We need a floor-mounted six-axis industrial robot arm for our catalogue, aimed at die-casting foundries. They want to unload the casting machine, turn the part over and set it down behind, in spray, dust and metal splash. Plan on 1,500 a year. It's a mid-priced machine: cost matters, but a stopped casting cell costs the customer more.

It must carry 165 kg, with the load's centre 250 mm ahead of the tool flange, and reach 2,650 mm from the base's turning axis to the wrist centre. The base has to turn through a full circle, and the forearm must be able to go over the top and work behind without turning the base. I want at least 90°/s on the three main axes, 110°/s on the first two wrist axes and 180°/s at the flange, repeating within ±0.5 mm. The arm must hold its load with the power off. If a main axis runs away into the end of its travel, no casting should break, and the repair should be cheap. Wrist to IP67, the rest to IP54, with the motors and cables shielded where splash reaches them.

The tool flange is ISO 9409-1-125-6-M10. The control cabinet is separate and already exists, so bring the wiring to plugs at the base; the customer supplies air at 6 bar. Include a light air-operated gripper that holds castings up to 20 kg at least 900 mm to the side of the flange's axis, so the arm stays out from between the dies. Everything ships on one 48 x 40 inch pallet, under 1,600 kg in all, because many customers have only a small forklift.

## Design

## What the load does to each axis

The tool load gives 165 × 9.81 × (0.215 + 0.25) = 753 N m about J5, with the flange 215 mm from the wrist centre. Stretched out, it gives 4,500 N m about J2. The arm's own weight adds an estimated 5,500 N m, so J2 sees roughly 10,000 N m.

Reach comes from a 312 mm shoulder offset, a 1,075 mm upper arm leaning 75° forward, and a forearm of 1,280 mm set 225 mm above the elbow axis: 312 + 1,075 sin 75° + √(1,280² + 225²) = 2,650 mm.

## Where the weight of the drives goes

| Choice | Taken | Rejected, and why |
|---|---|---|
| Elbow drive | Motor and reducer at the elbow | A parallelogram keeps them low, but locks near 180°. Going over the top takes 260° between elbow and arm. Price: 86 kg at the elbow, 880 N m on J2 |
| Wrist drives | Three motors behind the elbow, concentric shafts through the forearm | At the wrist, their 36 kg would put 830 N m on J2 and sit in the splash |
| Help for J2 | Spring balancer | Unaided, the motor needs 10,000 / (210 × 0.78) = 61 N m. A counterweight 0.5 m behind needs 1,160 kg for the springs' torque |
| Cables at the base | Through a hollow J1 reducer, in a pipe of 78 bore | An outside loop would have to wrap round the base over a full turn |

## The balancer

Three nested springs, about 60 N/mm together, pull a crank pin 220 mm behind J2. Upright, the pull passes close to the axis and does almost nothing. At full forward lean the springs have gained 190 mm and pull 26 kN on a lever of 220 mm: 5,700 N m. The worst pose for J2 is therefore partway forward, where the springs help less.

The middle spring must be wound left-handed. The pivots run in sealed needle bearings.

## Torque, axis by axis

The main motors give 30 N m and the wrist motors 8 N m. I take 78% efficiency.

| Axis | Total ratio | Motor gives, N m | Reducer rated, N m | Must hold, N m |
|---|---|---|---|---|
| J1 | 173 | 4,040 | 3,100 | no weight |
| J2 | 210 | 4,910 | 4,900 | 5,170 at most, estimated |
| J3 | 210 | 4,910 | 4,900 | 4,420 at most, estimated |
| J4, J5 | 154, 152 | 960, 950 | 980 | 753 plus the tilting parts |
| J6 | 98 | 610 | 600 | about 310 with the gripper |

J2 is up to 6% over its reducer's rating in its worst pose. At rest its motor needs 5,170 / 210 = 25 N m. The next larger reducer would widen the shoulder, so the balancer's springs must give at least 5,170 − 4,900 = 270 N m more in that pose, plus whatever the arm weighs over its estimate, which is to be tested; their stress, and J2's load when the arm leans back, have to be worked out afresh.

Against yield, the structure has more room. J2's peak and the balancer together, 16,700 N m, bend the upper arm's 12 mm box walls to under 40 MPa. J3's whole peak, 10,000 N m, puts 67 MPa in the forearm's tube, 136 outside and 108 inside. Ductile iron yields at 250 MPa or more, A356-T6 at about 165. But in repeated loading A356-T6 endures only about 60, before any notch: the forearm's load cycles have to be worked out, and its wall thickened if they ask for more. The reducers' own main bearings carry the links, helped at J5 by a ball bearing on the other side; the reducers' tilting ratings must be confirmed with the supplier.

## Three shafts in one forearm

The J4, J5 and J6 gears stack behind the forearm at one centre distance, 95 mm. Splines at the wrist let the shafts slide as the aluminium forearm warms and grows more than they do. The inner shaft turns at 35 × 71 = 2,485 rpm. A bronze bush near its front end shortens the free span and lifts its whirling speed to an estimated 3,100 rpm.

J6's drive crosses the wrist by mitre gears and three spur gears. The wrist is a differential, so the controller must correct J5 for J4, and J6 for both.

## Ends of travel

A fixed lug would take a bite out of J1's full turn. Instead, a dog on the turret pushes a slider 44 mm either way along a pin. Past the limit, a 60 x 2.5 steel tube meets a lug on the base. J1's peak loads it with 28 kN over 452 mm², 62 MPa; in a runaway it folds at about 80 kN over 62 mm and absorbs 5 kJ. J3 has steel cups on the same principle. Both are cheap turned parts. J2 meets rubber buffers. They are too small: at 105°/s and full stretch the load alone brings 165 × 2.8² × 1.83² / 2 = 2,170 J, or 155 kN over their 14 mm. J2 needs crushable steel stops too, sized for load, arm and the drive's push together, and short enough to halt the arm before the balancer's springs close solid.

## Materials and processes at 1,500 a year

| Pieces | Material | Process | What it asks of the shape |
|---|---|---|---|
| Base, turret, upper arm, elbow, wrist castings, balancer case | Ductile iron | Sand cast, milled | Draft, core openings, 3 to 6 mm stock on the main milled faces |
| Forearm | Aluminium A356-T6 | Sand cast, turned | Long threads: 2.5 diameters for the J4 reducer |
| Spur gears, main shafts | 42CrMo4, tempered as sold | Turned, ground in the bore or on seats, hobbed | Run-out for hob and slotting tool |
| Balancer pins, J6 spindle | 16MnCr5 | Turned, case-hardened, ground | Hard tracks for needles |
| Covers and boxes | Steel DC01, 2 mm | Laser-cut, bent; boxes welded | Inside bend radius 2 mm |
| Gripper frame | Mild steel S235 | Sawn or laser-cut, welded | Flat plates, square tube |
| Riser, spacers, wrist covers | Aluminium 6061-T6 | Sawn, turned or milled | Plain shapes |

Welded links would need many plates, jigs and stress relief; at this volume, patterns pay. The spur gears are hobbed last and not quenched afterwards, so no heat treatment distorts them. The price is softer teeth: an estimated 685 MPa on the flanks at peak, against 765 MPa that the steel endures.

Motors with brakes and absolute encoders, reducers, mitre gears, bearings, seals, valves and connectors are bought.

## Cables and air

Power and signals enter a box at the rear of the base, with a wiring hatch in its top, whose lid carries the batteries. The trunk rises through J1, with a 1,420 mm sleeve that is untwisted at mid-range. It passes behind the balancer and up the arm's far side to the elbow. No motor cable goes further. Air valves sit on the elbow, and their hoses run outside the forearm, where they can be changed quickly.

## Building and servicing it

The turret is built upside down: J1 reducer, then base. Turned over, it takes the J1 motor, J2 reducer, upper arm and J2 motor. The balancer is closed under a press and hung on three pins. Elbow, J3 motor, forearm, wrist and wrist motors follow, then grease, harness and covers. Gear cases have screw plugs, and the balancer's pins have grease nipples.

## Against the brief

| Target | Verdict |
|---|---|
| 165 kg, 250 mm ahead | Missed at J2: up to 6% over the reducer's rating in the worst pose |
| Reach 2,650 mm | Met, 2,650 mm |
| Full turn; work behind | Met: J1 ±180°, J3 from −190° to 70° |
| 90, 110, 180°/s | To be tested. Geared for 105, 130 and 210, but J2 lifting at full speed needs about 12 kW from a 5.5 kW motor, and J3 about 10, so only in short moves. Their heating over the casting cycle has to be worked out, and larger motors taken if it is too high |
| ±0.5 mm | To be tested; J1's gear mesh alone gives 0.15 / 144 / 36 × 2,650 = 0.08 mm |
| Holds without power | Met for the worst axis by brake rating: J2 35 × 210 = 7,350 N m, against 5,170 |
| Runaway | Missed at J2, whose buffers are too small, and at J1 and J3 with their motors still driving: 4.9 + 28 × 0.062 = 6.6 kJ against the tube's 5, and 1.9 + 44 × 0.029 = 3.2 kJ against the cup's 2. Both must absorb more without overloading the castings, and then be tested |
| IP67, IP54 | To be tested |
| Splash shields | Partly met: at the shoulder, the J2 motor's cover alone would leave its lowest 60 mm and both its plugs bare, so a guard of 2 mm sheet closes them in at the front, at the outer end and from below. Behind, a gap of about 80 mm under the cover stays open for their cables, and the J1 motor's power plug lies outside the covers; at the elbow, the J4 motor's far side and the bottom of the J3 motor are open, and the J5 motor's encoder plug sits at the cover's edge; the harness's loops at shoulder and elbow have only a sleeve, and the gripper's sensor cable along the forearm and the two cables from the elbow's panel to the valve box run bare. The covers must reach over these motors and plugs, and the loops and these three cables need a jacket that withstands molten metal; the motors' cooling is then to be checked |
| Flange | Met, once the gripper's adapter plate is taken off |
| Plugs at the base | Met: one for power, one for signals |
| Air at 6 bar | Open: the valves' supply hoses end loose near the wrist; their route and coupling to the customer's line must be added |
| Few stoppages | Not shown: the lives of reducers, springs and twisting cables have to be worked out |
| Gripper | Offset met, 1,047 mm; grip on 20 kg to be tested |
| Under 1,600 kg | Budget 1,254 kg; castings and gripper may bring it to about 1,370 kg. To be weighed |
| One pallet | Missed: base and gripper only rest there and must be strapped. As the robot could still tip off a forklift, it must also be bolted down through its anchor holes; whether the pallet's boards bear that, and the bolts clear the forks, has to be worked out |
| Mid price | Not costed |

Small voids may remain in the balancer case and the forearm's bosses; the first castings are to be sectioned there.

## To be done next

The model that follows has none of these changes yet, and all five hold up its release:

1. Work out J2's end stops and find room for them; enlarge J1's and J3's.
2. Fasten robot and gripper to the pallet.
3. Recalculate the balancer.
4. Close the gaps left in the splash shields.
5. Settle the forearm's fatigue, the motors' heating, the parts' lives and the air supply.

design.py (build123d, millimetres) builds the pieces and their assembly, and ends with product, the parts list, where each made piece names the folder of its shop programs. Its other words: bodies: what moves as one, the first standing still; joins: how the copies of a body hold; joints: a tree, each at 0 in the pose drawn; stops: copies that meet at the end of a range; loops: pins that close a linkage; couples: gears, screws, belts and cables; followers: pushed along until they touch; springs: their two ends; order: each copy with the way it comes from, and how far; show: about six seconds of the product at work; stands: false if it is held, hung or bolted down; mounted: what a wall, door or bench holds; pushed: stays until it is moved on; yearly: how many are made in a year; spec: the ratings, loads, sizes and flows of such a product; drives: what moves each axis; tools: tool points with their payload; harnesses: wires and cables with their ends, holds and runs, cut to length; tolerances: datums, sizes and fits that matter, by piece. Part 1 of 5:

FILE: design.py
"""Six-axis industrial robot, 165 kg payload and 2650 mm reach, with foundry covers, on its pallet."""

from functools import cache
from math import acos, atan2, cos, degrees, hypot, pi, radians, sin, tan
from typing import NamedTuple

from build123d import *


# ---------------------------------------------------------------- axes and pose

PALLET_HIGH = 141
J2_FORWARD, J2_HIGH = 312, 670
UPPER_ARM = 1075
ELBOW_OFFSET = 225
FOREARM = 1280
FLANGE_OUT = 215
J1_POSE, J2_POSE, J3_POSE, J5_POSE = 55, -39, 60, 41

TURRET = Pos(0, 0, PALLET_HIGH)
BASE = TURRET * Rot(0, 0, -J1_POSE)
ARM = TURRET * Pos(J2_FORWARD, 0, J2_HIGH) * Rot(0, J2_POSE, 0)
ELBOW = ARM * Pos(0, 0, UPPER_ARM) * Rot(0, J3_POSE, 0)
WRIST = ELBOW * Pos(FOREARM, 0, ELBOW_OFFSET)
HAND = WRIST * Rot(0, J5_POSE, 0)

# ---------------------------------------------------------------- shop sizes and kinds of feature

DRAFT = 1.2
STOCK = 3
LEAD_IN = 0.6
SEAL_LEAD = (2 * tan(pi / 6), 2)  # across and along: 30 degrees, at the mouth of a bore that takes an O-ring or a seal
LIP_LEAD, PIPE_LEAD = (2, 5), (2.5, 7)  # about 20 degrees, on shafts that go in against a seal's lip, to DIN 3760
SLIP = 0.04  # play of a sliding fit
PILOT_PLAY = 0.1  # off the spigot of a motor, reducer or tool
ROOT_PLAY = 0.2  # off the spigot of a dowelled casting
DIAMOND_FIT, DIAMOND_PLAY = 0.02, 0.06  # onto a diamond pin's p6 shank, and off its head, which then gives way by 0.13 each way
DOWEL_DEEP = 11  # of a blind dowel hole; a diamond pin is pressed home onto its floor
EDGE_BREAK = 0.3
TIGHT = 0.08  # onto a tube or bush that is pressed in
CUP_FIT, CUP_CLOSES = 0.04, 0.03  # onto a thin bought cup or bush, and what its bore loses by that
BOND = 0.025  # play of a seat that is bonded with retaining compound
SNUG, HUB_FIT = 0.025, 0.045  # onto the ground seat of a keyed hub: of 12, and from 25 to 42
BEARING_FIT, SMALL_BEARING_FIT = 0.015, 0.01  # under a bearing's ring that is pressed; less in bores up to 20
CORD, GROOVE_WIDE, GROOVE_DEEP = 3, 4, 2.4  # O-rings are squeezed by a fifth, and fill three quarters of their grooves
SPLINE_ANGLE = 25  # full-depth teeth from a gear hob, for the 30 degree stub teeth of DIN 5480
SPLINE_PLAY = 0.03  # off the shaft's teeth
PITCH = {3: 0.5, 4: 0.7, 5: 0.8, 6: 1, 8: 1.25, 10: 1.5, 12: 1.75, 16: 2, 23: 1, 24: 2, 40: 1.5}
CLEARANCE = {3: 3.4, 4: 4.5, 5: 5.5, 6: 6.6, 8: 9, 10: 11, 12: 13.5, 16: 17.5}
CAP_HEAD = {3: (5.5, 2.5), 4: (7, 3), 5: (8.5, 4), 6: (10, 5), 8: (13, 6), 10: (16, 8), 12: (18, 10), 16: (24, 14)}

X, Y, Z = Vector(1, 0, 0), Vector(0, 1, 0), Vector(0, 0, 1)
CUT = Mode.SUBTRACT


def facing(way, at=(0, 0, 0), turn=0):
    """A work plane at a point, looking along way."""
    across = Y if abs(way.X) > 0.99 else (X - way * way.X).normalized()
    return Plane(at, across.rotate(Axis((0, 0, 0), way), turn), way)


def round_about(plane, radius, angles):
    return [plane.from_local_coords((radius * cos(radians(a)), radius * sin(radians(a)))) for a in angles]


def evenly(count, first=0):
    return [first + 360 * k / count for k in range(count)]


def clusters(count, step, first=0, groups=3):
    """Angles of evenly spaced groups of holes."""
    return [middle + step * (k - (count - 1) / 2) for middle in evenly(groups, first) for k in range(count)]


class Seat(NamedTuple):
    """Round cuts whose floors look along way. keep: a spigot that is left standing; lead: the chamfer of a fit."""

    way: Vector
    floors: list
    d: float
    deep: float
    keep: float = 0
    fit: bool = False
    lead: tuple = (LEAD_IN, LEAD_IN)


def sealed(way, floors, d, deep):
    return Seat(way, floors, d, deep, fit=True, lead=SEAL_LEAD)


class Pad(NamedTuple):
    """A milled face that looks along way."""

    way: Vector
    middle: tuple
    long: float
    wide: float
    deep: float = STOCK + 1


class BackFace(NamedTuple):
    """A cut from the side with a grooving tool: the far side of a flange, or a groove round a spigot."""

    way: Vector
    middle: tuple
    d: float
    keep: float
    deep: float = 10


class RingGroove(NamedTuple):
    """A groove in a bore, for a retaining ring or a keyway's run-out, from its deeper flank along way."""

    way: Vector
    middle: tuple
    bore: float
    d: float
    deep: float


class CordGroove(NamedTuple):
    """An O-ring's groove in a face: two half circles of mean diameter d, long apart."""

    way: Vector
    middle: tuple
    long: float
    d: float

    def track(self, more=0):
        return belt([(side * self.long / 2, 0, (self.d + more) / 2) for side in (-1, 1)])


class Holes(NamedTuple):
    """Holes whose mouths look along way. With a thread depth, d is the thread's size."""

    way: Vector
    mouths: list
    d: float
    deep: float
    thread: float = 0
    reamed: bool = False

    def within(self, plane):
        """The same holes for a piece that is built on that plane."""
        way = plane.to_local_coords(plane.origin + self.way)
        return self._replace(way=way, mouths=[plane.to_local_coords(Vector(p)) for p in self.mouths])


def tapped(way, mouths, size, thread):
    return Holes(way, mouths, size, thread + 3 * PITCH[size], thread)


class Bolts(NamedTuple):
    """ISO 4762 screws of class 12.9, fitted with thread locker, at points of a joint face; their heads lie grip further along way."""

    link: Location
    way: Vector
    points: list
    size: int
    length: int
    grip: float

    def heads(self):
        return [Vector(p) + self.way * self.grip for p in self.points]

    def tapped(self, through=0):
        if through:
            return Holes(self.way, self.points, self.size, through, through)
        return tapped(self.way, self.points, self.size, self.length - self.grip + 2 * PITCH[self.size])

    def clear(self):
        return Holes(-self.way, self.points, CLEARANCE[self.size], self.grip)

    def from_heads(self):
        return Holes(self.way, self.heads(), CLEARANCE[self.size], self.grip)

    def sunk(self, deep):
        return Seat(self.way, self.heads(), CAP_HEAD[self.size][0] + 2, deep)

    def places(self):
        return [self.link * facing(self.way, p).location for p in self.heads()]


class Dowels(NamedTuple):
    """ISO 2338 pins two diameters long, half in each side of a joint face."""

    link: Location
    way: Vector
    points: list
    d: int = 8

    def holes(self, side=1, deep=DOWEL_DEEP):
        return Holes(self.way * side, self.points, self.d, deep, reamed=True)

    def places(self):
        return [self.link * facing(self.way, p).offset(-self.d).location for p in self.points]

    def diamond(self, centre, side=1):
        """The last of them as a diamond pin, with its head on side of the joint face, and its lands square to the line from centre."""
        point = self.points[-1]
        return [self.link * Plane(point, self.way.cross(point - centre), self.way * side).location]


class Key(NamedTuple):
    """DIN 6885 A parallel key, and how deep it lies in its shaft."""

    wide: float
    high: float
    long: float
    sunk: float

    def top(self, d):
        return d / 2 - self.sunk + self.high + 0.2

    def place(self, d, z):
        return Plane((d / 2 - self.sunk, 0, z), Z, X).location


class ShaftSpline(NamedTuple):
    """An involute spline, and where it lies along its shaft."""

    module: float
    teeth: int
    span: tuple

    def across(self, modules):
        """The diameter so many modules outside the pitch circle."""
        return round(self.module * (self.teeth + 2 * modules), 2)

    @property
    def bore(self):
        return self.across(-1)

    @property
    def steps(self):
        """The neck in which the hob runs out, and the blank."""
        return list(zip((self.across(-1.25) - 0.1, self.across(1)), self.span))


class Turned(NamedTuple):
    """A stepped round piece along z from start: (diameter, z where it ends), outside and inside."""

    start: float
    outside: list
    inside: list = ()
    edge: float = 0.5
    keyseats: list = ()  # (key, diameter, z of its middle)
    holes: list = ()
    leads: list = ()  # (sense, z, cone) of the edges that a seal or a needle cup passes

    @property
    def end(self):
        return self.outside[-1][1]

    def side(self, steps, sense):
        """Corners (r, z) of the outside (sense 1) or the inside (-1), with chamfers on the proud edges."""
        corners, z0, cones = [], self.start, {z: cone for side, z, cone in self.leads if side == sense}
        for k, (d, z1) in enumerate(steps):
            for z, along, other in ((z0, 1, k - 1), (z1, -1, k + 1)):
                proud = sense * (d - steps[other][0]) / 2 if 0 <= other < len(steps) else d
                c = min(self.edge if sense > 0 else 0.5, proud / 2)
                across, long = cones.get(z, (c, c))
                corners += [(d / 2 - sense * across, z), (d / 2, z + along * long)][::along] if c > 0.1 else [(d / 2, z)]
            z0 = z1
        return list(dict.fromkeys(corners))

    def profile(self):
        inner = self.side(self.inside, -1) or [(0, self.start), (0, self.end)]
        return self.side(self.outside, 1) + inner[::-1]


class Gear(NamedTuple):
    """A spur gear on a turned blank; its keyway is (key, bore, from z, to z)."""

    module: float
    teeth: int
    face: tuple
    blank: Turned
    keyway: tuple = ()

    @property
    def backlash(self):
        return 0.025 * self.module


class Panel(NamedTuple):
    """A flat of a sheet piece, anticlockwise. A flange is (edge number, angle, panel), and lies on that edge's middle."""

    corners: list
    flanges: list = ()
    windows: list = ()


class Sheet(NamedTuple):
    """Sheet on a plane of its link, bent at an inside radius of its thickness."""

    plane: Plane
    thick: float
    panel: Panel
    holes: list = ()


def oblong(x0, x1, y0, y1, r=0):
    return [(x0, y0, r), (x1, y0, r), (x1, y1, r), (x0, y1, r)]


def leg(wide, long, flanges=(), r=0):
    return Panel([(-wide / 2, 0), (wide / 2, 0), (wide / 2, long, r), (-wide / 2, long, r)], flanges)


def hinge_line(panel, edge):
    """Where a flange leaves its panel: x along the edge, y outward."""
    a, b = (Vector(panel.corners[k % len(panel.corners)][:2]) for k in (edge, edge + 1))
    return Plane((a + b) / 2, a - b, Z).location


def bend_axis(thick, angle):
    return Axis((0, 0, 2 * thick if angle > 0 else -thick), X)


def bent(thick, angle):
    centre = bend_axis(thick, angle).position
    return Pos(centre) * Rot(angle, 0, 0) * Pos(-centre)


# ---------------------------------------------------------------- sketches and features


def outline(corners):
    """A sketch through corners (x, y), or (x, y, radius) where they are rounded; a negative radius bevels."""
    points, turns = [Vector(c[:2]) for c in corners], []
    for k, (corner, p) in enumerate(zip(corners, points)):
        if len(corner) < 3 or not corner[2]:
            turns.append([p])
            continue
        back, on = (points[k - 1] - p).normalized(), (points[(k + 1) % len(points)] - p).normalized()
        half, r = acos(back.dot(on)) / 2, abs(corner[2])
        arc = [p + back * r / tan(half), p + (back + on).normalized() * (r / sin(half) - r), p + on * r / tan(half)]
        turns += [arc] if corner[2] > 0 else [arc[:1], arc[2:]]
    return joined_up(turns)


def belt(circles):
    """A sketch drawn tight round circles (x, y, r), anticlockwise; it passes inside those of negative r."""
    normals, turns = [], []
    for (x0, y0, r0), (x1, y1, r1) in zip(circles, circles[1:] + circles[:1]):
        normals.append(atan2(y1 - y0, x1 - x0) - acos((r0 - r1) / hypot(x1 - x0, y1 - y0)))
    for k, (x, y, r) in enumerate(circles):
        wrap = (normals[k] - normals[k - 1]) % (2 * pi if r >= 0 else -2 * pi)
        angles = [normals[k - 1] + wrap * part for part in ((0, 0.5, 1) if r else (0,))]
        turns.append([Vector(x + r * cos(a), y + r * sin(a)) for a in angles])
    return joined_up(turns)


def joined_up(turns):
    """Sharp corners and three-point arcs, joined by straight lines."""
    edges = []
    for turn, following in zip(turns, turns[1:] + turns[:1]):
        if len(turn) == 3:
            edges.append(Edge.make_three_point_arc(*turn))
        if (following[0] - turn[-1]).length > 1e-6:
            edges.append(Edge.make_line(turn[-1], following[0]))
    face = Face(Wire(edges))
    return face if face.normal_at().Z > 0 else -face


def spun(profile, plane=Plane.XY, mode=Mode.ADD):
    """Revolves a profile of (r, z) about a plane's normal."""
    revolve(plane.location * Plane.XZ.location * outline(profile), Axis(plane.origin, plane.z_dir), mode=mode)


def rounds(planes, d, z0, z1, mode=Mode.ADD):
    with Locations(*(plane.offset((z0 + z1) / 2).location for plane in planes)):
        Cylinder(d / 2, abs(z1 - z0), mode=mode)


def block(x0, x1, y0, y1, z0, z1, mode=Mode.ADD):
    with Locations((x0, y0, z0)):
        Box(x1 - x0, y1 - y0, z1 - z0, align=Align.MIN, mode=mode)


def prism(sketch, z0, z1, plane=Plane.XY, mode=Mode.ADD):
    extrude(plane.offset(z0).location * sketch, z1 - z0, dir=plane.z_dir, mode=mode)


def drafted(sketch, widest, ends, plane=Plane.XY, edge=0, taper=DRAFT):
    """A cast block: the sketch lies at height widest, and narrows toward each of ends, where the edges are rounded."""
    with BuildPart() as lump:
        for end in ends:
            face = Pos(0, 0, widest) * sketch
            extrude(face if end > widest else -face, abs(end - widest), taper=taper)
        if edge:
            fillet([e for end in ends for e in lump.edges().filter_by_position(Axis.Z, end - 0.1, end + 0.1)], edge)
    return plane.location * lump.part


def sideways(sketch, widest, ends, edge=0, taper=DRAFT):
    """The same for a sketch in x and z, drawn along y."""
    return drafted(sketch, -widest, [-y for y in ends], Plane.XZ, edge, taper)


def cut_profile(cut):
    """The section (r, z) that a round cut takes away."""
    r = cut.d / 2
    if isinstance(cut, BackFace):
        return oblong(cut.keep / 2, r, -cut.deep, 0)
    if isinstance(cut, RingGroove):
        return oblong(0, r, 0, cut.deep)
    if isinstance(cut, Holes):
        if 0 < cut.thread < cut.deep:
            core = r - PITCH[cut.d] / 2
            return [(0, 0), (r, 0), (r, -cut.thread), (core, -cut.thread), (core, -cut.deep), (0, -cut.deep)]
        return oblong(0, r, -cut.deep, 0)
    if cut.fit and cut.keep:
        inner = cut.keep / 2
        return [(inner, 0), (r, 0), (r, cut.deep), (inner - LEAD_IN, cut.deep), (inner, cut.deep - LEAD_IN)]
    if cut.fit:
        across, long = cut.lead
        return [(0, 0), (r, 0), (r, cut.deep - long), (r + across, cut.deep), (0, cut.deep)]
    return oblong(cut.keep / 2, r, 0, cut.deep)


def cutters(cut):
    with BuildPart() as tool:
        if isinstance(cut, Pad):
            prism(outline(oblong(-cut.long / 2, cut.long / 2, -cut.wide / 2, cut.wide / 2, 10)), 0, cut.deep)
        elif isinstance(cut, CordGroove):
            prism(cut.track(GROOVE_WIDE) - cut.track(-GROOVE_WIDE), -GROOVE_DEEP, 0)
        else:
            spun(cut_profile(cut))
    points = cut[1] if isinstance(cut, (Seat, Holes)) else [cut.middle]
    return [facing(cut.way, p).location * tool.part for p in points]


def machine(cuts):
    """Takes seats, pads and holes out of the part that is being built."""
    for drilled in (False, True):
        tools = [tool for cut in cuts if isinstance(cut, Holes) == drilled for tool in cutters(cut)]
        if tools:
            add(tools, mode=CUT)


def casting(outside, rooms, cuts):
    with BuildPart() as piece:
        add(outside)
        for room in rooms:
            add(room, mode=CUT)
        machine(cuts)
    return piece.part


def keyseat(key, d, z):
    with BuildSketch(Plane(key.place(d, z))) as slot:
        SlotOverall(key.long, key.wide)
    extrude(slot.sketch, key.high, mode=CUT)


def keyway(key, d, z0, z1):
    block(0, key.top(d), -key.wide / 2, key.wide / 2, z0, z1, CUT)


def turned(shape):
    with BuildPart() as piece:
        spun(shape.profile())
        for seat in shape.keyseats:
            keyseat(*seat)
        machine(shape.holes)
    return piece.part


def unrolled(base, r):
    return tan(acos(base / r)) - acos(base / r)


def spline_flanks(spline, root, play=0):
    """Three points on each flank of the shaft's teeth, out to the floor of the hub's gaps, with a tooth on +x."""
    pitch, outer = spline.across(0) / 2, spline.across(1.25)
    base, thick = pitch * cos(radians(SPLINE_ANGLE)), spline.module * pi / 2 - play
    flank = [(r, thick / 2 / pitch + unrolled(base, pitch) - unrolled(base, r)) for r in (root / 2, (root + outer) / 4, outer / 2)]
    sides = [[Vector(r * cos(a), side * r * sin(a)) for r, a in flank[::-side]] for side in (-1, 1)]
    return [[p.rotate(Axis.Z, middle) for p in side] for middle in evenly(spline.teeth) for side in sides]


def splined(shape, spline):
    with BuildPart() as shaft:
        add(turned(shape))
        prism(Face(Wire.make_circle(spline.bore)) - joined_up(spline_flanks(spline, spline.across(-1.25), SPLINE_PLAY)), *spline.span, mode=CUT)
    return shaft.part


def spline_socket(spline, z0, z1):
    prism(joined_up(spline_flanks(spline, spline.across(-1.25))), z0, z1, mode=CUT)


def involute_flank(module, teeth, backlash, addendum=1.1):
    """(radius, angle from the middle of a gap) up one flank; pressure angle 20 degrees."""
    pitch = module * teeth / 2
    base, root, tip = pitch * cos(radians(20)), pitch - 1.25 * module, pitch + addendum * module
    low = max(base, root)
    radii = [low + (tip - low) * part for part in (0, 0.15, 0.4, 0.7, 1)]
    flank = [(r, pi / 2 / teeth + backlash / 2 / pitch + unrolled(base, r) - unrolled(base, pitch)) for r in radii]
    return root, flank


def tooth_gap(module, teeth, backlash):
    root, flank = involute_flank(module, teeth, backlash)
    sides = [[(r * cos(a), side * r * sin(a)) for r, a in [(root, flank[0][1]), *flank]] for side in (1, -1)]
    with BuildSketch() as gap:
        with BuildLine():
            for side in sides:
                Spline(side[1:])
                if root < flank[0][0]:
                    Line(side[0], side[1])
            Line(sides[0][0], sides[1][0])
            Polyline(sides[0][-1], (flank[-1][0] + module, 0), sides[1][-1])
        make_face()
    return gap.face()


def toothed(gear):
    """The outline of a spur gear, with a tooth on +x."""
    root, flank = involute_flank(gear.module, gear.teeth, gear.backlash, 1)
    turns = []
    for middle in evenly(gear.teeth, 180 / gear.teeth):
        for side in (-1, 1):
            points = [Vector(r * cos(a), side * r * sin(a)).rotate(Axis.Z, middle) for r, a in [(root, flank[0][1]), *flank]]
            arcs = [points[1:4], points[3:]]
            arcs = [points[:1], *arcs] if root < flank[0][0] else arcs
            turns += [arc[::side] for arc in arcs[::side]]
    return joined_up(turns)


def geared(gear):
    tip, rim = gear.module * (gear.teeth + 2), gear.module * (gear.teeth - 3)
    with BuildPart() as piece:
        add(turned(gear.blank._replace(outside=[(rim + 0.2 if d == tip else d, z) for d, z in gear.blank.outside])))
        if gear.keyway:
            keyway(*gear.keyway)
        prism(Face(toothed(gear).outer_wire(), [Wire.make_circle(rim / 2)]), *gear.face)
    return piece.part


def in_mesh(turn, teeth, toward, other_teeth):
    """The turn of a gear that lies in the direction toward from one that stands at turn."""
    return (toward + 180 + (teeth * (toward - turn) - 180) / other_teeth) % (360 / other_teeth)


def flanged(panel, thick, place):
    prism(outline(panel.corners), 0, thick, Plane(place))
    for window in panel.windows:
        prism(outline(window), 0, thick, Plane(place), CUT)
    for edge, angle, flange in panel.flanges:
        root, axis = place * hinge_line(panel, edge), bend_axis(thick, angle)
        section = Plane.XZ.location * outline(oblong(flange.corners[0][0], flange.corners[1][0], 0, thick))
        revolve(root * section, (axis if angle > 0 else -axis).located(root), abs(angle))
        flanged(flange, thick, root * bent(thick, angle))


def folded(sheet):
    with BuildPart() as piece:
        flanged(sheet.panel, sheet.thick, Location())
        machine([holes.within(sheet.plane) for holes in sheet.holes])
    return piece.part


def brushed(sheet):
    """A sheet that is too long for the tumbler has its cut edges broken with a brush."""
    with BuildPart() as piece:
        add(folded(sheet))
        rims = [face for face in piece.faces() if any(abs(edge.length - sheet.thick) < 0.01 for edge in face.edges())]
        chamfer([edge for face in rims for edge in face.edges() if edge.length > sheet.thick + 0.01], EDGE_BREAK)
    return piece.part


# ---------------------------------------------------------------- standard parts

CLINCH_HOLE = 5.4
WASHER_THICK, NIPPLE_THREAD = 2, 5.5
STUD_IN, STUD_OUT = 10, 20
SMALL_KEY = Key(4, 4, 12, 2.5)
TUBE_KEY = Key(6, 4, 16, 2)  # low form, and narrower than its shafts' standard, for their thin walls
MIDDLE_KEY = Key(8, 7, 24, 4)
LARGE_KEY = Key(10, 8, 40, 5)

BEARINGS = {
    6001: (12, 28, 8),
    6005: (25, 47, 12),
    6009: (45, 75, 16),
    6201: (12, 32, 10),
    6202: (15, 35, 11),
    6203: (17, 40, 12),
    6301: (12, 37, 12),
    6306: (30, 72, 19),
    6812: (60, 78, 10),
    6821: (105, 130, 13),
    6822: (110, 140, 16),
    6904: (20, 37, 9),
    6906: (30, 47, 9),
    16008: (40, 68, 9),
}
STOCK_BEARINGS = (6001, 6201, 6202)
CIRCLIPS = {32: (33.7, 1.3, 1.2, 3.2, 5.4), 47: (49.5, 1.85, 1.75, 4.4, 6.4), 72: (75, 2.65, 2.5, 6.4, 7.8)}  # DIN 472: groove, its width, thickness, back, lugs
SHAFT_CIRCLIPS = {12: (11.5, 1.1, 1, 1.8, 3.3), 45: (42.5, 1.85, 1.75, 4.7, 6.7)}  # DIN 471


def hex_socket(across, top, deep):
    with BuildSketch(Plane.XY.offset(top)) as socket:
        RegularPolygon(across / 2, 6, major_radius=False)
    extrude(socket.sketch, -deep, mode=CUT)


@cache
def make_screw(size, length):
    r, head, socket = size / 2, CAP_HEAD[size][0] / 2, CAP_HEAD[size][1]
    with BuildPart() as screw:
        shank = [(0, -length), (r - 0.6, -length), (r, 0.6 - length), (r, 0)]
        spun(shank + [(head, 0), (head, 0.9 * size), (head - 0.09 * size, size), (0, size)])
        hex_socket(socket, size, 0.55 * size)
    return screw.part


@cache
def make_grease_plug():
    with BuildPart() as plug:
        spun([(0, -10), (4.4, -10), (5, -9.4), (5, 0), (0, 0)])
        hex_socket(5, 0, 4)
    return plug.part


def make_set_screw():
    with BuildPart() as screw:
        spun([(0, -10), (4, -10, -0.6), (4, 0), (0, 0)])
        hex_socket(4, 0, 4)
    return screw.part


@cache
def make_grease_nipple():
    with BuildPart() as nipple:
        with BuildSketch():
            RegularPolygon(4.5, 6, major_radius=False)
        extrude(amount=3)
        spun([(0, -NIPPLE_THREAD), (4, -NIPPLE_THREAD, -0.6), (4, 3), (2.4, 4.5), (2.4, 6), (3.25, 7), (3.25, 8), (2, 10), (0, 10)])
    return nipple.part


@cache
def make_washer():
    with BuildPart() as washer:
        spun(oblong(5.25, 10, 0, WASHER_THICK))
    return washer.part


@cache
def make_tool_stud():
    return turned(Turned(-STUD_IN, [(8, STUD_OUT)], edge=0.6))


@cache
def make_earth_stud():
    with BuildPart() as stud:
        spun([(0, 0), (3, 0), (3, 16, -0.6), (0, 16)])
    return stud.part


@cache
def make_nut(size):
    across, high = {4: (7, 3.2), 6: (10, 5.2), 24: (36, 12)}[size]
    with BuildPart() as nut:
        with BuildSketch():
            RegularPolygon(across / 2, 6, major_radius=False)
            Circle(size / 2, mode=CUT)
        extrude(amount=high)
    return nut.part


@cache
def make_clinch_nut():
    with BuildPart() as nut:
        spun([(2, -0.9), (CLINCH_HOLE / 2, -0.9), (CLINCH_HOLE / 2, 0), (3.95, 0), (3.95, 2), (2, 2)])
    return nut.part


@cache
def make_circlip(bore):
    groove, _, thick, back, lug = CIRCLIPS[bore]
    with BuildPart() as ring:
        with BuildSketch():
            Circle(groove / 2)
            with Locations((back / 4, 0)):
                Circle(groove / 2 - 0.75 * back, mode=CUT)
            with PolarLocations((groove - lug) / 2 - 0.5, 2, -13, 52):
                Circle(lug / 2)
                Circle(lug / 5, mode=CUT)
            add(outline([(0, 0), (groove, -0.17 * groove), (groove, 0.17 * groove)]), mode=CUT)
        extrude(amount=thick)
    return ring.part


@cache
def make_shaft_circlip(shaft):
    groove, _, thick, back, lug = SHAFT_CIRCLIPS[shaft]
    apart = degrees(1.4 * lug / (groove + lug))
    with BuildPart() as ring:
        with BuildSketch():
            with Locations((-back / 4, 0)):
                Circle(groove / 2 + 0.75 * back)
            with PolarLocations((groove + lug) / 2 - 0.3, 2, -apart, 4 * apart):
                Circle(lug / 2)
                Circle(lug / 5, mode=CUT)
            Circle(groove / 2, mode=CUT)
            add(outline(oblong(0, groove, -lug / 4, lug / 4)), mode=CUT)
        extrude(amount=thick)
    return ring.part


def ring_groove(way, middle, bore):
    return RingGroove(way, middle, bore, *CIRCLIPS[bore][:2])


def shaft_groove(way, flank, shaft):
    """The groove of a retaining ring on a shaft, from its loaded flank along way."""
    root, wide = SHAFT_CIRCLIPS[shaft][:2]
    return BackFace(way, Vector(flank) + way * wide, shaft + 2, root, wide)


def run_out(key, bore, floor):
    """The relief at the floor of a blind bore, into which the slotting tool runs and drops its chip."""
    return RingGroove(-Z, Z * floor, bore, round(2 * key.top(bore) + 2.5), 6)


@cache
def make_dowel(d=8):
    return turned(Turned(0, [(d, 2 * d)], edge=1))


@cache
def make_diamond_pin(d=8, head=10.5, land=1.5):
    """It clocks what a spigot or a round pin centres: the head bears on two lands, and gives way toward that centre."""
    flanks = [(d / 2, land / 2), (0, 0.4 * d), (-d / 2, land / 2)]
    with BuildPart() as pin:
        add(turned(Turned(-DOWEL_DEEP, [(d + DIAMOND_FIT, 0), (d - DIAMOND_PLAY, head)], edge=1)))
        prism(Face(Wire.make_circle(d)) - outline(flanks + [(-x, -y) for x, y in flanks]), 0, head, mode=CUT)
    return pin.part


@cache
def make_key(key):
    with BuildPart() as piece:
        with BuildSketch():
            SlotOverall(key.long, key.wide)
        extrude(amount=key.high)
    return piece.part


@cache
def make_bearing_ring(number, outer):  # the balls are one bead in the outer ring's groove, and stock sizes are plain rings
    bore, outside, wide = BEARINGS[number]
    race, ball = bore + 0.32 * (outside - bore), 0.3 * (outside - bore)
    with BuildPart() as ring:
        add(turned(Turned(0, [(outside if outer else race, wide)], [(race if outer else bore, wide)])))
        if number not in STOCK_BEARINGS:
            with Locations(Z * wide / 2):
                Torus(race / 2, ball / 2 + SLIP * outer, mode=CUT if outer else Mode.ADD)
    return ring.part


@cache
def make_sleeve_bearing(bore, outside, wide, closes=0):
    return turned(Turned(0, [(outside + CUP_FIT, wide)], [(bore + SLIP + closes, wide)]))


def make_thrust_washer():
    with BuildPart() as washer:
        spun(oblong(6.1, 12, 0, 2))
    return washer.part


@cache
def make_lip_seal(bore, outside, wide):
    """Its open side, which faces the grease, looks along z."""
    lip, rim = bore / 2, outside / 2
    with BuildPart() as seal:
        hollow = [(rim - 2, wide), (rim - 2, 2), (lip + 3.5, 2), (lip + 2.5, wide - 1)]
        spun([(lip + 1, 0), (rim, 0), (rim, wide), *hollow, (lip, wide - 1), (lip, wide - 3)])
    return seal.part


def make_sealing_cap(bore, wide):
    with BuildPart() as cap:
        spun([(bore / 2 - 1.5, 0), (bore / 2, 0, -0.5), (bore / 2, wide), (0, wide), (0, wide - 1.5), (bore / 2 - 1.5, wide - 1.5)])
    return cap.part


def make_wiper(bore, outside, wide):
    lip, rim = bore / 2, outside / 2
    with BuildPart() as wiper:
        spun([(lip + 2, 0), (rim, 0), (rim, wide - 1), (lip + 2, wide - 1), (lip, wide), (lip, wide - 2), (lip + 2, wide - 4)])
    return wiper.part


@cache
def make_o_ring(bore):
    with BuildPart() as ring:
        Torus((bore + CORD) / 2, CORD / 2)
    return ring.part


def spigot_groove(way, middle, spigot):
    return BackFace(way, Vector(middle) + way * GROOVE_WIDE / 2, spigot + 2, spigot - 2 * GROOVE_DEEP, GROOVE_WIDE)


# ---------------------------------------------------------------- servo motors: the shaft points along z from the flange


class Motor(NamedTuple):
    name: str
    square: float
    flange: float
    long: float
    spigot: float
    bolt_circle: float
    bolt: int
    shaft: float
    shaft_long: float
    key: Key
    key_at: float
    kg: float
    socket: int

    def bolts(self, link, plane, length, corners=(45, 135, 225, 315)):
        points = round_about(plane, self.bolt_circle / 2, corners)
        return Bolts(link, -plane.z_dir, points, self.bolt, length, self.flange)

    @property
    def power_socket(self):
        return Plane((self.square / 2 + 4, 0, 70 - self.long), Y, X)

    @property
    def encoder_socket(self):
        return Plane((CAP_WIDE / 2 + 14, 0, -self.long - SHIELD - 17), Y, X)

    @property
    def eyebolt_holes(self):
        return [Holes(way, [way * self.square / 2 + Z * z for z in EYEBOLTS], 8, 17, 16) for way in (Y, -Y)]


SOCKET_THREAD, POWER_THREAD, SOCKET_LONG = 23, 40, 10  # M23 x 1 and M40 x 1.5 circular connectors
MAIN_MOTOR = Motor("AC servo motor 5.5 kW 30 N m, peak 90, 90 V brake 35 N m, absolute encoder", 174, 18, 205, 114.3, 200, 12, 35, 62, LARGE_KEY, 38, 29, POWER_THREAD)
WRIST_MOTOR = Motor("AC servo motor 2.5 kW 8 N m, peak 24, 90 V brake 12 N m, absolute encoder", 130, 13, 158, 110, 145, 8, 24, 45, MIDDLE_KEY, 27, 12, SOCKET_THREAD)
SHIELD, CAP_WIDE, CAP_HIGH, CAP_SCREWS = 12, 96, 38, 53
SPIGOT_HIGH = 8
EYEBOLTS = (-90, -185)


def octagon(across, corner=None, r=3):
    half = across / 2
    flat = half - corner if corner else half * tan(pi / 8)
    quarter = [Vector(half, -flat), Vector(half, flat)]
    return outline([(*tuple(p.rotate(Axis.Z, a))[:2], r) for a in evenly(4) for p in quarter])


def stator_d(motor):
    return motor.square - 36


@cache
def make_motor_frame(motor):
    with BuildPart() as frame:
        prism(octagon(motor.square, motor.square / 12), -motor.flange, 0)
        prism(octagon(motor.square), -motor.long, -motor.flange)
        for seam in (-motor.flange - 28, 45 - motor.long):
            prism(octagon(motor.square + 4) - octagon(motor.square - 2), seam, seam + 1.5, mode=CUT)
        add(turned(Turned(-1, [(motor.spigot - PILOT_PLAY, SPIGOT_HIGH)])))
        machine([spigot_groove(Z, Z * SPIGOT_HIGH / 2, motor.spigot)])
        half = motor.socket / 2 + 8.5
        prism(outline(oblong(-half, half, -half, half, 4)), -5, 0, motor.power_socket)
        rounds([motor.power_socket], motor.socket, 0, SOCKET_LONG)
        rounds([Plane.XY], stator_d(motor), -motor.long, -22, CUT)
        rounds([Plane.XY], motor.shaft + 40, -22, -4, CUT)
        rounds([Plane.XY], motor.shaft + 6.4, -4, SPIGOT_HIGH, CUT)
        machine([motor.bolts(Location(), Plane.XY, 0).clear(), *motor.eyebolt_holes[: 2 * (motor is MAIN_MOTOR)]])
    return frame.part


@cache
def make_motor_stator(motor):
    outside, bore, back = stator_d(motor) / 2, motor.square / 4 + 0.5, 48 - motor.long
    with BuildPart() as stator:
        spun(oblong(bore, outside, back + 16, -42))
        spun(oblong(bore + 2, outside - 3, back, -26, 4))
    return stator.part


@cache
def make_motor_rotor(motor):
    journal, back = motor.shaft + 6, -motor.long
    steps = [(10, back - SHIELD), (journal, back + 2), (journal + 6, back + 64), (motor.square / 2, -42), (journal + 6, -20)]
    steps += [(journal, SPIGOT_HIGH), (motor.shaft, motor.shaft_long)]
    seats = [(motor.key, motor.shaft, motor.key_at)]
    return turned(Turned(back - 34, steps, keyseats=seats, holes=[tapped(Z, [Z * motor.shaft_long], 8, 20)]))


@cache
def make_motor_bearing(motor):
    return make_sleeve_bearing(motor.shaft + 6, motor.shaft + 40, 12)


@cache
def make_motor_brake(motor):
    d, back = stator_d(motor), -motor.long
    steps = [(d, back + 26), (d - 8, back + 32), (d - 24, back + 37), (d - 8, back + 43)]
    return turned(Turned(back + 3, steps, [(motor.shaft + 13, back + 43)]))


@cache
def make_motor_encoder(motor):
    seat = -motor.long - SHIELD
    return turned(Turned(seat - 26, [(58, seat - 6), (80, seat)], [(10.2, seat)]))


@cache
def make_motor_cap(motor):
    seat = -motor.long - SHIELD
    with BuildPart() as cap:
        add(drafted(octagon(motor.square, r=6), -motor.long, [seat], edge=2, taper=10))
        add(drafted(octagon(CAP_WIDE, 20, 8), seat, [seat - CAP_HIGH], edge=3, taper=5))
        rounds([motor.encoder_socket], 30, -22, 0)
        rounds([motor.encoder_socket], SOCKET_THREAD, 0, SOCKET_LONG)
        for corner in (Plane(Rot(0, 0, angle) * Pos(CAP_SCREWS, 0, seat) * Rot(180, 0, 0)) for angle in evenly(4, 45)):  # a screw between two ribs
            prism(outline([(-6, 0), (7, 0), (7, 8), (-3, CAP_HIGH - 8), (-6, CAP_HIGH - 8)]), -8, 8, Plane(corner.location * Plane.XZ.location))
            prism(outline(oblong(-5.5, 20, -5.5, 5.5, 5)), 8, CAP_HIGH, corner, CUT)
            rounds([corner], 7, 8, 12)
            prism(outline([tuple(p)[:2] for p in round_about(Plane.XY, 1.7, evenly(6))]), 10, 12, corner, CUT)
        rounds([Plane.XY], 82, seat - 30, seat, CUT)
        rounds([Plane.XY], motor.shaft + 40, seat + 2, -motor.long, CUT)
        rounds([Plane.XY], motor.shaft + 12, seat, seat + 2, CUT)
    return cap.part


PLUG_AXIS, PLUG_TAIL = 28, 40
POWER_AXIS, POWER_TAIL = 33, 56


@cache
def make_angle_plug():
    with BuildPart() as plug:
        spun([(11.5, 0), (15, 0), (15, 14), (13, 15), (13, 42, 6), (0, 42), (0, SOCKET_LONG + 1), (11.5, SOCKET_LONG + 1)])
        spun([(0, 0), (11, 0), (11, 26), (12.5, 27), (12.5, 37), (9, PLUG_TAIL), (0, PLUG_TAIL)], facing(X, Z * PLUG_AXIS))
    return plug.part


@cache
def make_power_plug():
    bore = POWER_THREAD / 2
    with BuildPart() as plug:
        spun([(bore, 0), (23, 0), (23, 14), (21, 15), (21, 53, 10), (0, 53), (0, SOCKET_LONG + 1), (bore, SOCKET_LONG + 1)])
        spun([(0, 0), (16, 0), (16, 38), (18, 39), (18, 52), (13, POWER_TAIL), (0, POWER_TAIL)], facing(X, Z * POWER_AXIS))
    return plug.part


def make_cable_plug():
    with BuildPart() as plug:
        spun([(0, -70), (16, -70, 1), (16, -52, 1), (13, -51), (13, -26, 4), (8, -16, 4), (7, 0), (0, 0)])
    return plug.part


# ---------------------------------------------------------------- cycloidal reducers: z runs from the flange's seat to the output


class Reducer(NamedTuple):
    name: str
    ratio: int
    spigot: float
    spigot_long: float
    flange: float
    flange_thick: float
    body: float
    output: float
    output_at: float
    bolt_circle: float
    bolt_count: int
    bolt: int
    sun: float
    kg: float
    inset: float = 0

    @property
    def bore(self):
        return self.output + 4

    @property
    def crank_radius(self):
        return (self.sun + self.bore) / 4 - 0.5

    @property
    def crank(self):
        return round(self.output / 10)

    def level(self, part):
        """Heights inside, from the spur stage (0) to the output face (1)."""
        back = self.inset - self.spigot_long
        return back + round(part * (self.output_at - back))

    def case_bolts(self, link, plane, length):
        points = round_about(plane, self.bolt_circle / 2, evenly(self.bolt_count, 180 / self.bolt_count))
        return Bolts(link, plane.z_dir, points, self.bolt, length, self.flange_thick)

    def output_bolts(self, link, plane, radius, angles, size, length, grip):
        return Bolts(link, plane.z_dir, round_about(plane.offset(self.output_at), radius, angles), size, length, grip)

    def dowel(self, link, plane):
        return Dowels(link, plane.z_dir, round_about(plane.offset(self.output_at), 0.38 * self.output, [60]))

    def cranks(self):
        return [facing(Z, p) for p in round_about(Plane.XY, self.crank_radius, evenly(3, 60))]


J1_REDUCER = Reducer("hollow cycloidal reducer 36:1, 3100 N m", 36, 400, 27, 470, 36, 410, 360, 63, 440, 24, 12, 112, 88)
J2_REDUCER = Reducer("cycloidal reducer 210:1, 4900 N m, 370 flange", 210, 320, 40, 370, 38, 320, 284, 80, 346, 24, 12, 56, 62)
J3_REDUCER = Reducer("cycloidal reducer 210:1, 4900 N m, 325 flange", 210, 276, 35, 325, 32, 276, 244, 68, 302, 16, 12, 56, 57)
J4_REDUCER = Reducer("hollow cycloidal reducer 61:1, 980 N m", 61, 160, 18, 200, 15, 166, 140, 60, 183, 12, 8, 56, 12)
J5_REDUCER = Reducer("cycloidal reducer 81:1, 980 N m", 81, 160, 14, 200, 15, 166, 140, 52, 183, 12, 8, 32, 11)
J6_REDUCER = Reducer("cycloidal reducer 71:1, 600 N m", 71, 140, 8, 190, 14, 154, 126, 52, 172, 8, 8, 24, 8, 9)
DISC_GAP = 1.5
INPUT_BEARING = (27, 40)  # the J1 reducer comes with a bearing in its carrier, on which its input and the centre gear stand

# The inputs of J5 and J6 each run in two bearings. A 6201 in the carrier, with a retaining ring on each of its rings, sets the mitre's cone distance
# and takes its thrust; the other floats, and takes 810 N (J5, in the wrist body) or 1160 N (J6, in a hub of the carrier) at rated torque
LOCATING_BEARING, J6_HUB_BEARING, J5_WEB_BEARING = (35, 45), (9, 21), (-25.5, -16.5)
LOCATING_BORE, SEALING_CAP, J6_HUB = BEARINGS[6201][1], 5, 47


def plug_hole(plane, deep):
    return Holes(plane.z_dir, [plane.origin + plane.z_dir * 2], 10, deep + 2, 15)


def case_port(d, z, angle):
    way = X.rotate(Axis.Z, angle)
    return facing(way, Z * z).offset(d / 2 - 0.5)


# Old grease leaves these two by a plug in the case, beyond the discs from where the new comes in
OUTLETS = {J1_REDUCER: case_port(J1_REDUCER.flange, 22, 240), J6_REDUCER: case_port(J6_REDUCER.body, 26, 0)}
OUTLET_HOLES = {J1_REDUCER: [plug_hole(OUTLETS[J1_REDUCER], 54)], J6_REDUCER: [plug_hole(OUTLETS[J6_REDUCER], 12)._replace(thread=12.5)]}


def make_reducer_case(unit):
    steps = [(unit.spigot - PILOT_PLAY, 0), (unit.flange, unit.flange_thick), (unit.body, unit.output_at - 7)]
    with BuildPart() as case:
        add(turned(Turned(-unit.spigot_long, steps, [(unit.bore, unit.output_at - 7)], 1)))
        machine([spigot_groove(Z, Z * -SPIGOT_HIGH / 2, unit.spigot)])
        pins = [facing(Z, p) for p in round_about(Plane.XY, unit.bore / 2, evenly(30, 6))]
        rounds(pins, unit.output / 30, unit.level(0.32), unit.level(0.58))
        machine([unit.case_bolts(Location(), Plane.XY, 0).clear(), *OUTLET_HOLES.get(unit, ())])
    return case.part


def disc_windows(unit, play):
    """The three sectors in which the carrier's pillars pass through the discs."""
    inner, outer = unit.crank_radius - 0.6 * unit.crank - play, 0.42 * unit.output + play
    sides = [(r, r * tan(radians(15)) + play) for r in (inner, outer)]
    sector = outline([(r, -w, 3) for r, w in sides] + [(r, w, 3) for r, w in sides[::-1]])
    return [Rot(0, 0, a) * sector for a in evenly(3)]


def make_reducer_carrier(unit, plane, fastenings, through, ring):
    level, race = unit.level, 0.9 * unit.output
    with BuildPart() as carrier:
        rounds([Plane.XY], race, level(0.16), level(0.3))
        add(turned(Turned(level(0.6), [(race, level(0.6) + 8), (unit.output - PILOT_PLAY, unit.output_at)], edge=1)))
        for pillar in disc_windows(unit, 0):
            prism(pillar, level(0.3), level(0.6))
        rounds(unit.cranks(), unit.crank, level(0), level(0.7), CUT)
        rounds([Plane.XY], unit.sun + 0.2, level(0), level(0.62), CUT)
        rounds([Plane.XY], through, level(0), unit.output_at, CUT)
        if ring:
            machine([Seat(Z, [Z * (unit.output_at - GROOVE_DEEP)], ring + CORD + GROOVE_WIDE, GROOVE_DEEP, ring + CORD - GROOVE_WIDE)])
        if unit is J1_REDUCER:
            rounds([Plane.XY], BEARINGS[6821][1], *INPUT_BEARING, CUT)
            rounds([Plane.XY], 122, INPUT_BEARING[1], INPUT_BEARING[1] + 1, CUT)
        if unit in (J5_REDUCER, J6_REDUCER):
            floor, top = LOCATING_BEARING
            machine([Seat(Z, [Z * floor], LOCATING_BORE, unit.output_at - floor, fit=True), Seat(Z, [Z * (floor - 1)], 27, 1), ring_groove(Z, Z * top, LOCATING_BORE)])
        if unit is J5_REDUCER:  # the grease's way past the bearing
            machine([Seat(Z, [Z * (unit.output_at - 2)], 48, 2), Holes(Z, [(21, 0, unit.output_at)], 5, unit.output_at - level(0.6))])
        if unit is J6_REDUCER:
            rounds([Plane.XY], J6_HUB, *J6_HUB_BEARING)
            rounds([Plane.XY], BEARINGS[6203][1], *J6_HUB_BEARING, CUT)
        machine([holes.within(plane) for holes in fastenings])
    return carrier.part


@cache
def make_reducer_disc(unit):  # lobes drawn concentric and clear of the pins
    tip = unit.bore / 2 - unit.output / 60 - 0.3
    with BuildPart() as disc:
        with BuildSketch():
            Circle(tip)
            with PolarLocations(tip + unit.output / 50, 29):
                Circle(unit.output / 28, mode=CUT)
            Circle((J6_HUB if unit is J6_REDUCER else unit.sun) / 2 + 2, mode=CUT)
            with PolarLocations(unit.crank_radius, 3, 60):
                Circle(0.7 * unit.crank, mode=CUT)
            add(disc_windows(unit, 1.5), mode=CUT)
        extrude(amount=(unit.level(0.58) - unit.level(0.32) - DISC_GAP) / 2)
    return disc.part


@cache
def make_reducer_crank(unit):  # teeth of its planet wheel left off
    level, planet = unit.level, 2 * unit.crank_radius - unit.sun - 0.6
    steps = [(planet, level(0.13)), (unit.crank, level(0.32)), (1.4 * unit.crank, level(0.58)), (unit.crank, level(0.7))]
    return turned(Turned(level(0), steps))


@cache
def make_reducer_bearing(unit):
    return turned(Turned(0, [(unit.bore - SLIP, 8)], [(0.9 * unit.output, 8)], edge=1))


def make_reducer_input(shape, socket=()):
    with BuildPart() as piece:
        add(turned(shape))
        if socket:
            (spline_socket if isinstance(socket[0], ShaftSpline) else keyway)(*socket)
    return piece.part


# ---------------------------------------------------------------- mitre gears: the cone's apex is the origin


class Mitre(NamedTuple):
    module: float
    teeth: int
    face: float
    bore: float
    hub: float
    recess: float
    back: float
    key: Key


LARGE_MITRE = Mitre(2.5, 25, 10, 25, 42, 33, 52, TUBE_KEY)
QUILL_MITRE = LARGE_MITRE._replace(back=74)  # its long hub grips the quill behind the needle cup
SMALL_MITRE = Mitre(2, 20, 8, 12, 28, 0, 31, SMALL_KEY)


@cache
def make_mitre_gear(gear):
    cone, m = gear.module * gear.teeth / 2 / sin(pi / 4), gear.module
    toe = 1 - gear.face / cone

    def on_cone(part, high):
        return part * (cone + high) * sin(pi / 4), part * (cone - high) * sin(pi / 4)

    rim = [on_cone(toe, -1.6 * m), on_cone(toe, m), on_cone(1, m), on_cone(1, -2 * m)]
    gap = tooth_gap(m, gear.teeth / cos(pi / 4), 0.1 * m)
    back_cone = Plane(Z * cone / cos(pi / 4), X - Z, X + Z).location
    with BuildPart() as space:
        loft([scale(back_cone * gap, part, about=(0, 0, 0), mode=Mode.PRIVATE) for part in (0.9 * toe, 1.05)])
    with BuildPart() as piece:
        hub = [(gear.hub / 2, rim[-1][1]), (gear.hub / 2, gear.back), (gear.bore / 2 + 0.5, gear.back), (gear.bore / 2, gear.back - 0.5)]
        spun([(gear.bore / 2, rim[0][1]), *rim, *hub])
        add([Rot(0, 0, a) * space.part for a in evenly(gear.teeth, 180 / gear.teeth)], mode=CUT)
        keyway(gear.key, gear.bore, 0, gear.back)
        if gear.recess:
            rounds([Plane.XY], gear.hub - 8, 0, gear.recess, CUT)
    return piece.part


# ---------------------------------------------------------------- harness clamps: z rises from the foot, the bundle runs along x

CLAMP_AXIS, CLAMP_SCREWS, CLAMP_LONG = 29, 52, 71  # DIN 3015-1, group 5
TRUNK, ARM_BUNDLE, HOSE_BUNDLE = 35, 28, 33.7
HOSE, TOOL_CABLE, J2_BUNDLE = 16, 6.2, 15
CLIP_THICK = 2


@cache
def make_harness_clamp(bore):  # two shells that close round the laid bundle, drawn as one
    with BuildPart() as clamp:
        prism(outline(oblong(-15, 15, -CLAMP_LONG / 2, CLAMP_LONG / 2, 5)), 0, 2 * CLAMP_AXIS)
        spun([(0, -15), (bore / 2 + 2, -15), (bore / 2, -12), (bore / 2, 12), (bore / 2 + 2, 15), (0, 15)], facing(X, Z * CLAMP_AXIS), CUT)
        rounds([facing(Z, Y * side * CLAMP_SCREWS / 2) for side in (1, -1)], CLEARANCE[6], 0, 2 * CLAMP_AXIS, CUT)
    return clamp.part


def clip_eye(cable):
    return Vector(0, cable / 2 + 8, CLIP_THICK + cable / 2)


@cache
def make_cable_clip(cable):
    eye = facing(X, clip_eye(cable))
    with BuildPart() as clip:
        prism(outline([(-6, -6, 4), (6, -6, 4), (6, eye.origin.Y + 3), (-6, eye.origin.Y + 3)]), 0, CLIP_THICK)
        rounds([eye], cable + 3.6, -6, 6)
        rounds([eye], cable, -6, 6, CUT)
        Hole(CLEARANCE[6] / 2)
    return clip.part


def clamp_bolts(link, foot, length=70, cover=0):
    return Bolts(link, foot.z_dir, round_about(foot, CLAMP_SCREWS / 2, (90, 270)), 6, length, 2 * CLAMP_AXIS + cover)


COVER_THICK = 2
CLAMP_COVER = Sheet(
    facing(-Z, Z * (2 * CLAMP_AXIS + COVER_THICK)),
    COVER_THICK,
    Panel(oblong(-18, 18, -CLAMP_LONG / 2, CLAMP_LONG / 2), [(edge, 90, leg(36, 50, r=4)) for edge in (0, 2)]),
    [clamp_bolts(Location(), Plane.XY, cover=COVER_THICK).from_heads()._replace(deep=COVER_THICK)],
)


@cache
def make_clamp_cover():
    return folded(CLAMP_COVER)


# ---------------------------------------------------------------- base: x points to its front, z rises from the feet

BASE_LONG, BASE_WIDE, BASE_HIGH = 550, 600, 245
FOOT_HIGH, BASE_WALL, DECK_UNDER = 40, 16, 208
BASE_BLOCKS = [(273, 165), (205, 188), (158, 235), (140, 298)]
NECK_END, NECK_HALF, NECK_HIGH = -335, 125, 185
ANCHORS = [(sx * x, sy * y, 0) for x, y in ((243, 222), (194, 268)) for sx in (1, -1) for sy in (1, -1)]  # M20
FOOT_FIXTURE = Holes(Z, [(sx * 240, sy * 264, FOOT_HIGH) for sx in (1, -1) for sy in (1, -1)], 9, FOOT_HIGH + STOCK)
DECK_FIXTURE = Holes(Z, round_about(Plane.XY.offset(BASE_HIGH + STOCK), 196, evenly(4, 20)), 9, 42)

TURRET_UNDER = 303
J1_AT = facing(-Z, Z * TURRET_UNDER)
J1_FOOT = TURRET_UNDER - J1_REDUCER.output_at
J1_CASE_BOLTS = J1_REDUCER.case_bolts(TURRET, J1_AT, 55)
J1_OUTPUT_BOLTS = J1_REDUCER.output_bolts(BASE, J1_AT, 140, clusters(4, 14), 16, 50, 29)
J1_DOWEL = J1_REDUCER.dowel(BASE, J1_AT)
PIPE_TOP = 412
CABLE_PIPE = Turned(J1_FOOT - 14, [(100 + TIGHT, J1_FOOT), (90, PIPE_TOP)], [(78, PIPE_TOP)], 1, leads=[(1, PIPE_TOP, PIPE_LEAD)])
NECK_SIDE, NECK_ROOF = 92, NECK_HIGH - 22  # inside
BASE_CLAMP = Plane((-300, NECK_SIDE, 94), X, -Y)
BASE_CLAMP_BOLTS = clamp_bolts(BASE, BASE_CLAMP)._replace(way=Y, length=110, grip=40)
CLAMP_PLATE_AT = BASE_CLAMP.offset(2 * CLAMP_AXIS)  # the screws pass through both shells and draw this plate up
CLAMP_PLATE = Sheet(CLAMP_PLATE_AT, 10, Panel(oblong(-15, 15, -CLAMP_LONG / 2, CLAMP_LONG / 2, 5)), [clamp_bolts(BASE, CLAMP_PLATE_AT.offset(10)).tapped(10)])
EARTH_BOLT = Bolts(BASE, Z, [(-318, -66, NECK_ROOF)], 6, 30, 20)
GASKET_THICK, GASKET_GAP, BOX_FRAME_THICK = 3, 2, 6
BOX_BOLTS = Bolts(BASE, -X, [(NECK_END, y, z) for y in (-109, 109) for z in (50, 135)], 6, 20, GASKET_GAP + BOX_FRAME_THICK)

NECK_WINDOW = oblong(-NECK_SIDE, NECK_SIDE, 22, NECK_ROOF, 14)
BASE_BOSSES = [(0, side * 270, 226) for side in (1, -1)]

# The J1 stop: the turret's dog pushes a slider along a pin from either side, so that J1 keeps its full turn. 2 degrees past each end of the range
# one of the slider's two steel tubes meets a lug of the base. It bears the drive's peak, 28 kN, unharmed; in an overrun it folds at about 80 kN
# over 62 mm, which takes the 4.9 kJ of the loaded arm at full reach and speed within 13 degrees, and is then replaced
STOP_AT = facing(Y, (-297, 0, 240))
STOP_PIN_D, STOP_BED, STOP_TRAVEL = 45, 200, 44
SWING_THICK, SWING_HALF, SWING_NOSE, SWING_HUB = 24, 32, 55, 22
CRUSH_TUBE = Turned(SWING_THICK / 2, [(60, SWING_THICK / 2 + 85)], [(55, SWING_THICK / 2 + 85)])
LUG_FACE, LUG_THICK, LUG_RADIUS, LUG_FOOT = STOP_TRAVEL + CRUSH_TUBE.end, 42, 38, 150
LUG_BACK = LUG_FACE + LUG_THICK
SWING_FOOT = STOP_AT.origin.Z - STOP_BED - 1  # it glides over the bed, which keeps the nose upright
SWING_STOP = [(-SWING_HALF, -SWING_FOOT, 3), (27, -SWING_FOOT, 3), (SWING_HALF, -12, 20), (SWING_HALF, SWING_NOSE, 4), (-14, SWING_NOSE, 8), (-SWING_HALF, 24, 12)]
SWING_END = SWING_THICK / 2 + SWING_HUB
SWING_CUTS = [Seat(way, [way * SWING_END], 70, STOCK + 1) for way in (Y, -Y)]
SWING_CUTS += [Seat(way, [way * SWING_THICK / 2], 140, SWING_HUB, CRUSH_TUBE.inside[0][0] + TIGHT, True) for way in (Y, -Y)]
SWING_BORE = Seat(Y, [Y * (-SWING_END - 1)], STOP_PIN_D, 2 * SWING_END + 1, fit=True)
STOP_PIN = Turned(-LUG_BACK - 7, [(STOP_PIN_D - 0.1, LUG_BACK + 7)], edge=1, holes=[shaft_groove(way, way * (LUG_BACK + 0.5), STOP_PIN_D) for way in (Z, -Z)])
DOG_TIP, DOG_RADII, DOG_HALF = 272, (256, 296), 22

BASE_CUTS = [
    Pad(-Z, (-30, 0, 0), 640, 630),
    J1_OUTPUT_BOLTS.sunk(6),
    Seat(Z, [Z * BASE_HIGH], 530, STOCK + 1),
    Seat(Z, [Z * J1_FOOT], J1_REDUCER.output, BASE_HIGH - J1_FOOT, fit=True),
    Seat(Z, [Z * CABLE_PIPE.start], 100, 14, fit=True),
    Seat(Z, [Vector(p) + Z * (FOOT_HIGH - 2) for p in ANCHORS], 42, 3),
    Pad(Z, (STOP_AT.origin.X - 7, 0, STOP_BED), 2 * SWING_HALF + 16, 2 * LUG_FACE - 30),
    EARTH_BOLT.sunk(STOP_BED - NECK_ROOF - EARTH_BOLT.grip),
    *(Holes(way, [STOP_AT.origin + way * LUG_BACK], STOP_PIN_D, LUG_THICK) for way in (Y, -Y)),
    tapped(Z, BASE_BOSSES, 10, 15),
    Holes(-Z, ANCHORS, 24, FOOT_HIGH),
    J1_OUTPUT_BOLTS.clear(),
    J1_DOWEL.holes(-1),
    BASE_CLAMP_BOLTS.from_heads(),
    Holes(Z, EARTH_BOLT.heads(), EARTH_BOLT.size, EARTH_BOLT.grip, EARTH_BOLT.grip),
    BOX_BOLTS.tapped(),
]


def base_plan(inset=0, r=14):
    quarter = [(x - inset, y - inset) for x, y in BASE_BLOCKS]
    half = quarter + [(-x, y) for x, y in quarter[::-1]]
    return outline([(x, y, r) for x, y in half + [(x, -y) for x, y in half[::-1]]])


def stop_lug(side):
    """A rib from the drum to the stop's pin. It has its named thickness where the tube's lower edge meets it."""
    x, _, z = STOP_AT.origin
    spread = (z - CRUSH_TUBE.outside[0][0] / 2 - LUG_FOOT) * tan(radians(DRAFT))
    with BuildPart() as lug:
        add(drafted(outline(oblong(NECK_END - 10, -160, *sorted((side * (LUG_FACE - spread), side * (LUG_BACK + spread))))), LUG_FOOT, [z + LUG_RADIUS + 1]))
        prism(belt([(NECK_END - 2, LUG_FOOT, 0), (-170, LUG_FOOT, 0), (-172, 222, 0), (x, z, LUG_RADIUS)]), -200, 200, Plane.XZ, Mode.INTERSECT)
    return lug.part


def base_outside():
    x, y, corner = BASE_LONG / 2 + 2, BASE_WIDE / 2 + 2, 32
    feet = [(x, y - corner), (x - corner, y), (corner - x, y), (-x, y - corner)]
    with BuildPart() as base:
        add(drafted(base_plan(), -STOCK, [222]))
        slope = [(290, -5), (290, 160), (200, 230), (-200, 230), (-290, 160), (-290, -5)]
        prism(outline(slope), -320, 320, Plane.XZ, Mode.INTERSECT)
        prism(outline([(1.1 * u, v) for u, v in slope]), -320, 320, Plane.YZ, Mode.INTERSECT)
        add(drafted(outline([(s * u, s * v, 16) for s in (1, -1) for u, v in feet]), -STOCK, [FOOT_HIGH], edge=4))
        spun([(0, 150), (264, 150), (262, 226, 10), (250, 236, 6), (248, BASE_HIGH + STOCK), (0, BASE_HIGH + STOCK)])
        prism(outline([(-NECK_HALF - 4, -STOCK), (NECK_HALF + 4, -STOCK), (NECK_HALF, NECK_HIGH, 14), (-NECK_HALF, NECK_HIGH, 14)]), NECK_END, -240, Plane.YZ)
        add([stop_lug(side) for side in (1, -1)])
        add(drafted(outline(oblong(NECK_END + 1, -200, -LUG_FACE - 8, LUG_FACE + 8)), LUG_FOOT, [STOP_BED + STOCK]))
        add(drafted(outline(oblong(-17, 17, -43, 43, 10)), 10 - BASE_CLAMP_BOLTS.grip, [-BASE_CLAMP_BOLTS.grip], BASE_CLAMP, taper=10))
        for x, y, z in BASE_BOSSES:
            add(drafted(outline(oblong(x - 28, x + 28, y - 28, y + 28, 10)) & outline(oblong(-40, 40, -285, 285)), 170, [z], taper=2))
    return base.part


def base_rooms():
    with BuildPart() as hollow:
        add(drafted(base_plan(BASE_WALL), -40, [150], edge=8))
        spun([(0, 100), (244, 100), (242, 185, 20), (215, DECK_UNDER, 20), (54, DECK_UNDER), (42, 220), (42, 290), (0, 290)])
        prism(outline(NECK_WINDOW), NECK_END - 20, -200, Plane.YZ)
    notch = drafted(outline(oblong(240, 300, -28, 28, 10)), -40, [55], edge=6)
    return [hollow.part, notch]


def make_base():
    return casting(base_outside(), base_rooms(), [*BASE_CUTS, FOOT_FIXTURE, DECK_FIXTURE])


def make_cable_pipe():
    return turned(CABLE_PIPE)


def make_clamp_plate():
    return folded(CLAMP_PLATE)


def swing_outside():
    with BuildPart() as slider:
        add(sideways(outline(SWING_STOP), 0, [-SWING_THICK / 2 - STOCK, SWING_THICK / 2 + STOCK]))
        spun([(0, -SWING_END - STOCK), (30, -SWING_END - STOCK), (31, 0), (30, SWING_END + STOCK), (0, SWING_END + STOCK)], facing(Y))
    return slider.part


def make_swing_stop():
    return casting(swing_outside(), [], [*SWING_CUTS, SWING_BORE])


@cache
def make_crush_tube():
    return turned(CRUSH_TUBE)


def make_stop_pin():
    return turned(STOP_PIN)


# ---------------------------------------------------------------- turret

RING_RADIUS, NECK_RADIUS = 285, 256
TABLE_UNDER, TABLE_TOP = 380, 405
TABLE = [(-170, -286, 20), (195, -286, 20), (335, -135, 60), (375, 60, 80), (315, 240, 120), (130, 418, 40), (-275, 418, 20), (-275, -90, 60)]
DRUM_RADIUS, DRUM_RIM, DRUM_FACE = 225, -140, 45
BALANCER_Y, TRUNNION_X, TRUNNION_HIGH, CRANK = 215, -325, 700, 220
BRACKET_THICK, BRACKET_GAP, BRACKET_FACE = 24, 159, 188
# The outer bracket is thicker inward and stands on ribs under the table, which keeps the balancer's needle bearings in line
OUTER_THICK, TABLE_RIB_THICK, TABLE_RIB_FOOT = 30, 22, 326
TABLE_RIBS = {72: 420, 112: 440, 132: 395}  # direction, and radius of the tip; each goes on from a rib of the neck
BRACKET_REAR = [(TRUNNION_X, TRUNNION_HIGH, 58), (-395, 470, -120), (-262, TABLE_TOP - 5, 0)]
OUTER_BRACKET = [(118, TABLE_TOP - 5, 0), (72, 478, 24), (20, 590, -80), *BRACKET_REAR]
# The arm's zero-mark block passes over the inner bracket's top corner through the whole stroke of the rear buffer
INNER_BRACKET = [(150, TABLE_TOP - 5, 0), (90, J2_HIGH, 60), (40, 730, 30), *BRACKET_REAR]
SPINE = [(150, 700, 0), (275, 891, 0), (-90, 770, 30), (-250, 735, 12)]
FORK_PADS = (-122, 150)

J1_MODULE, J1_PINION_TEETH, CENTRE_TEETH = 3, 20, 96
J1_MOTOR_TOWARD, PEDESTAL_TOP = -98, 500
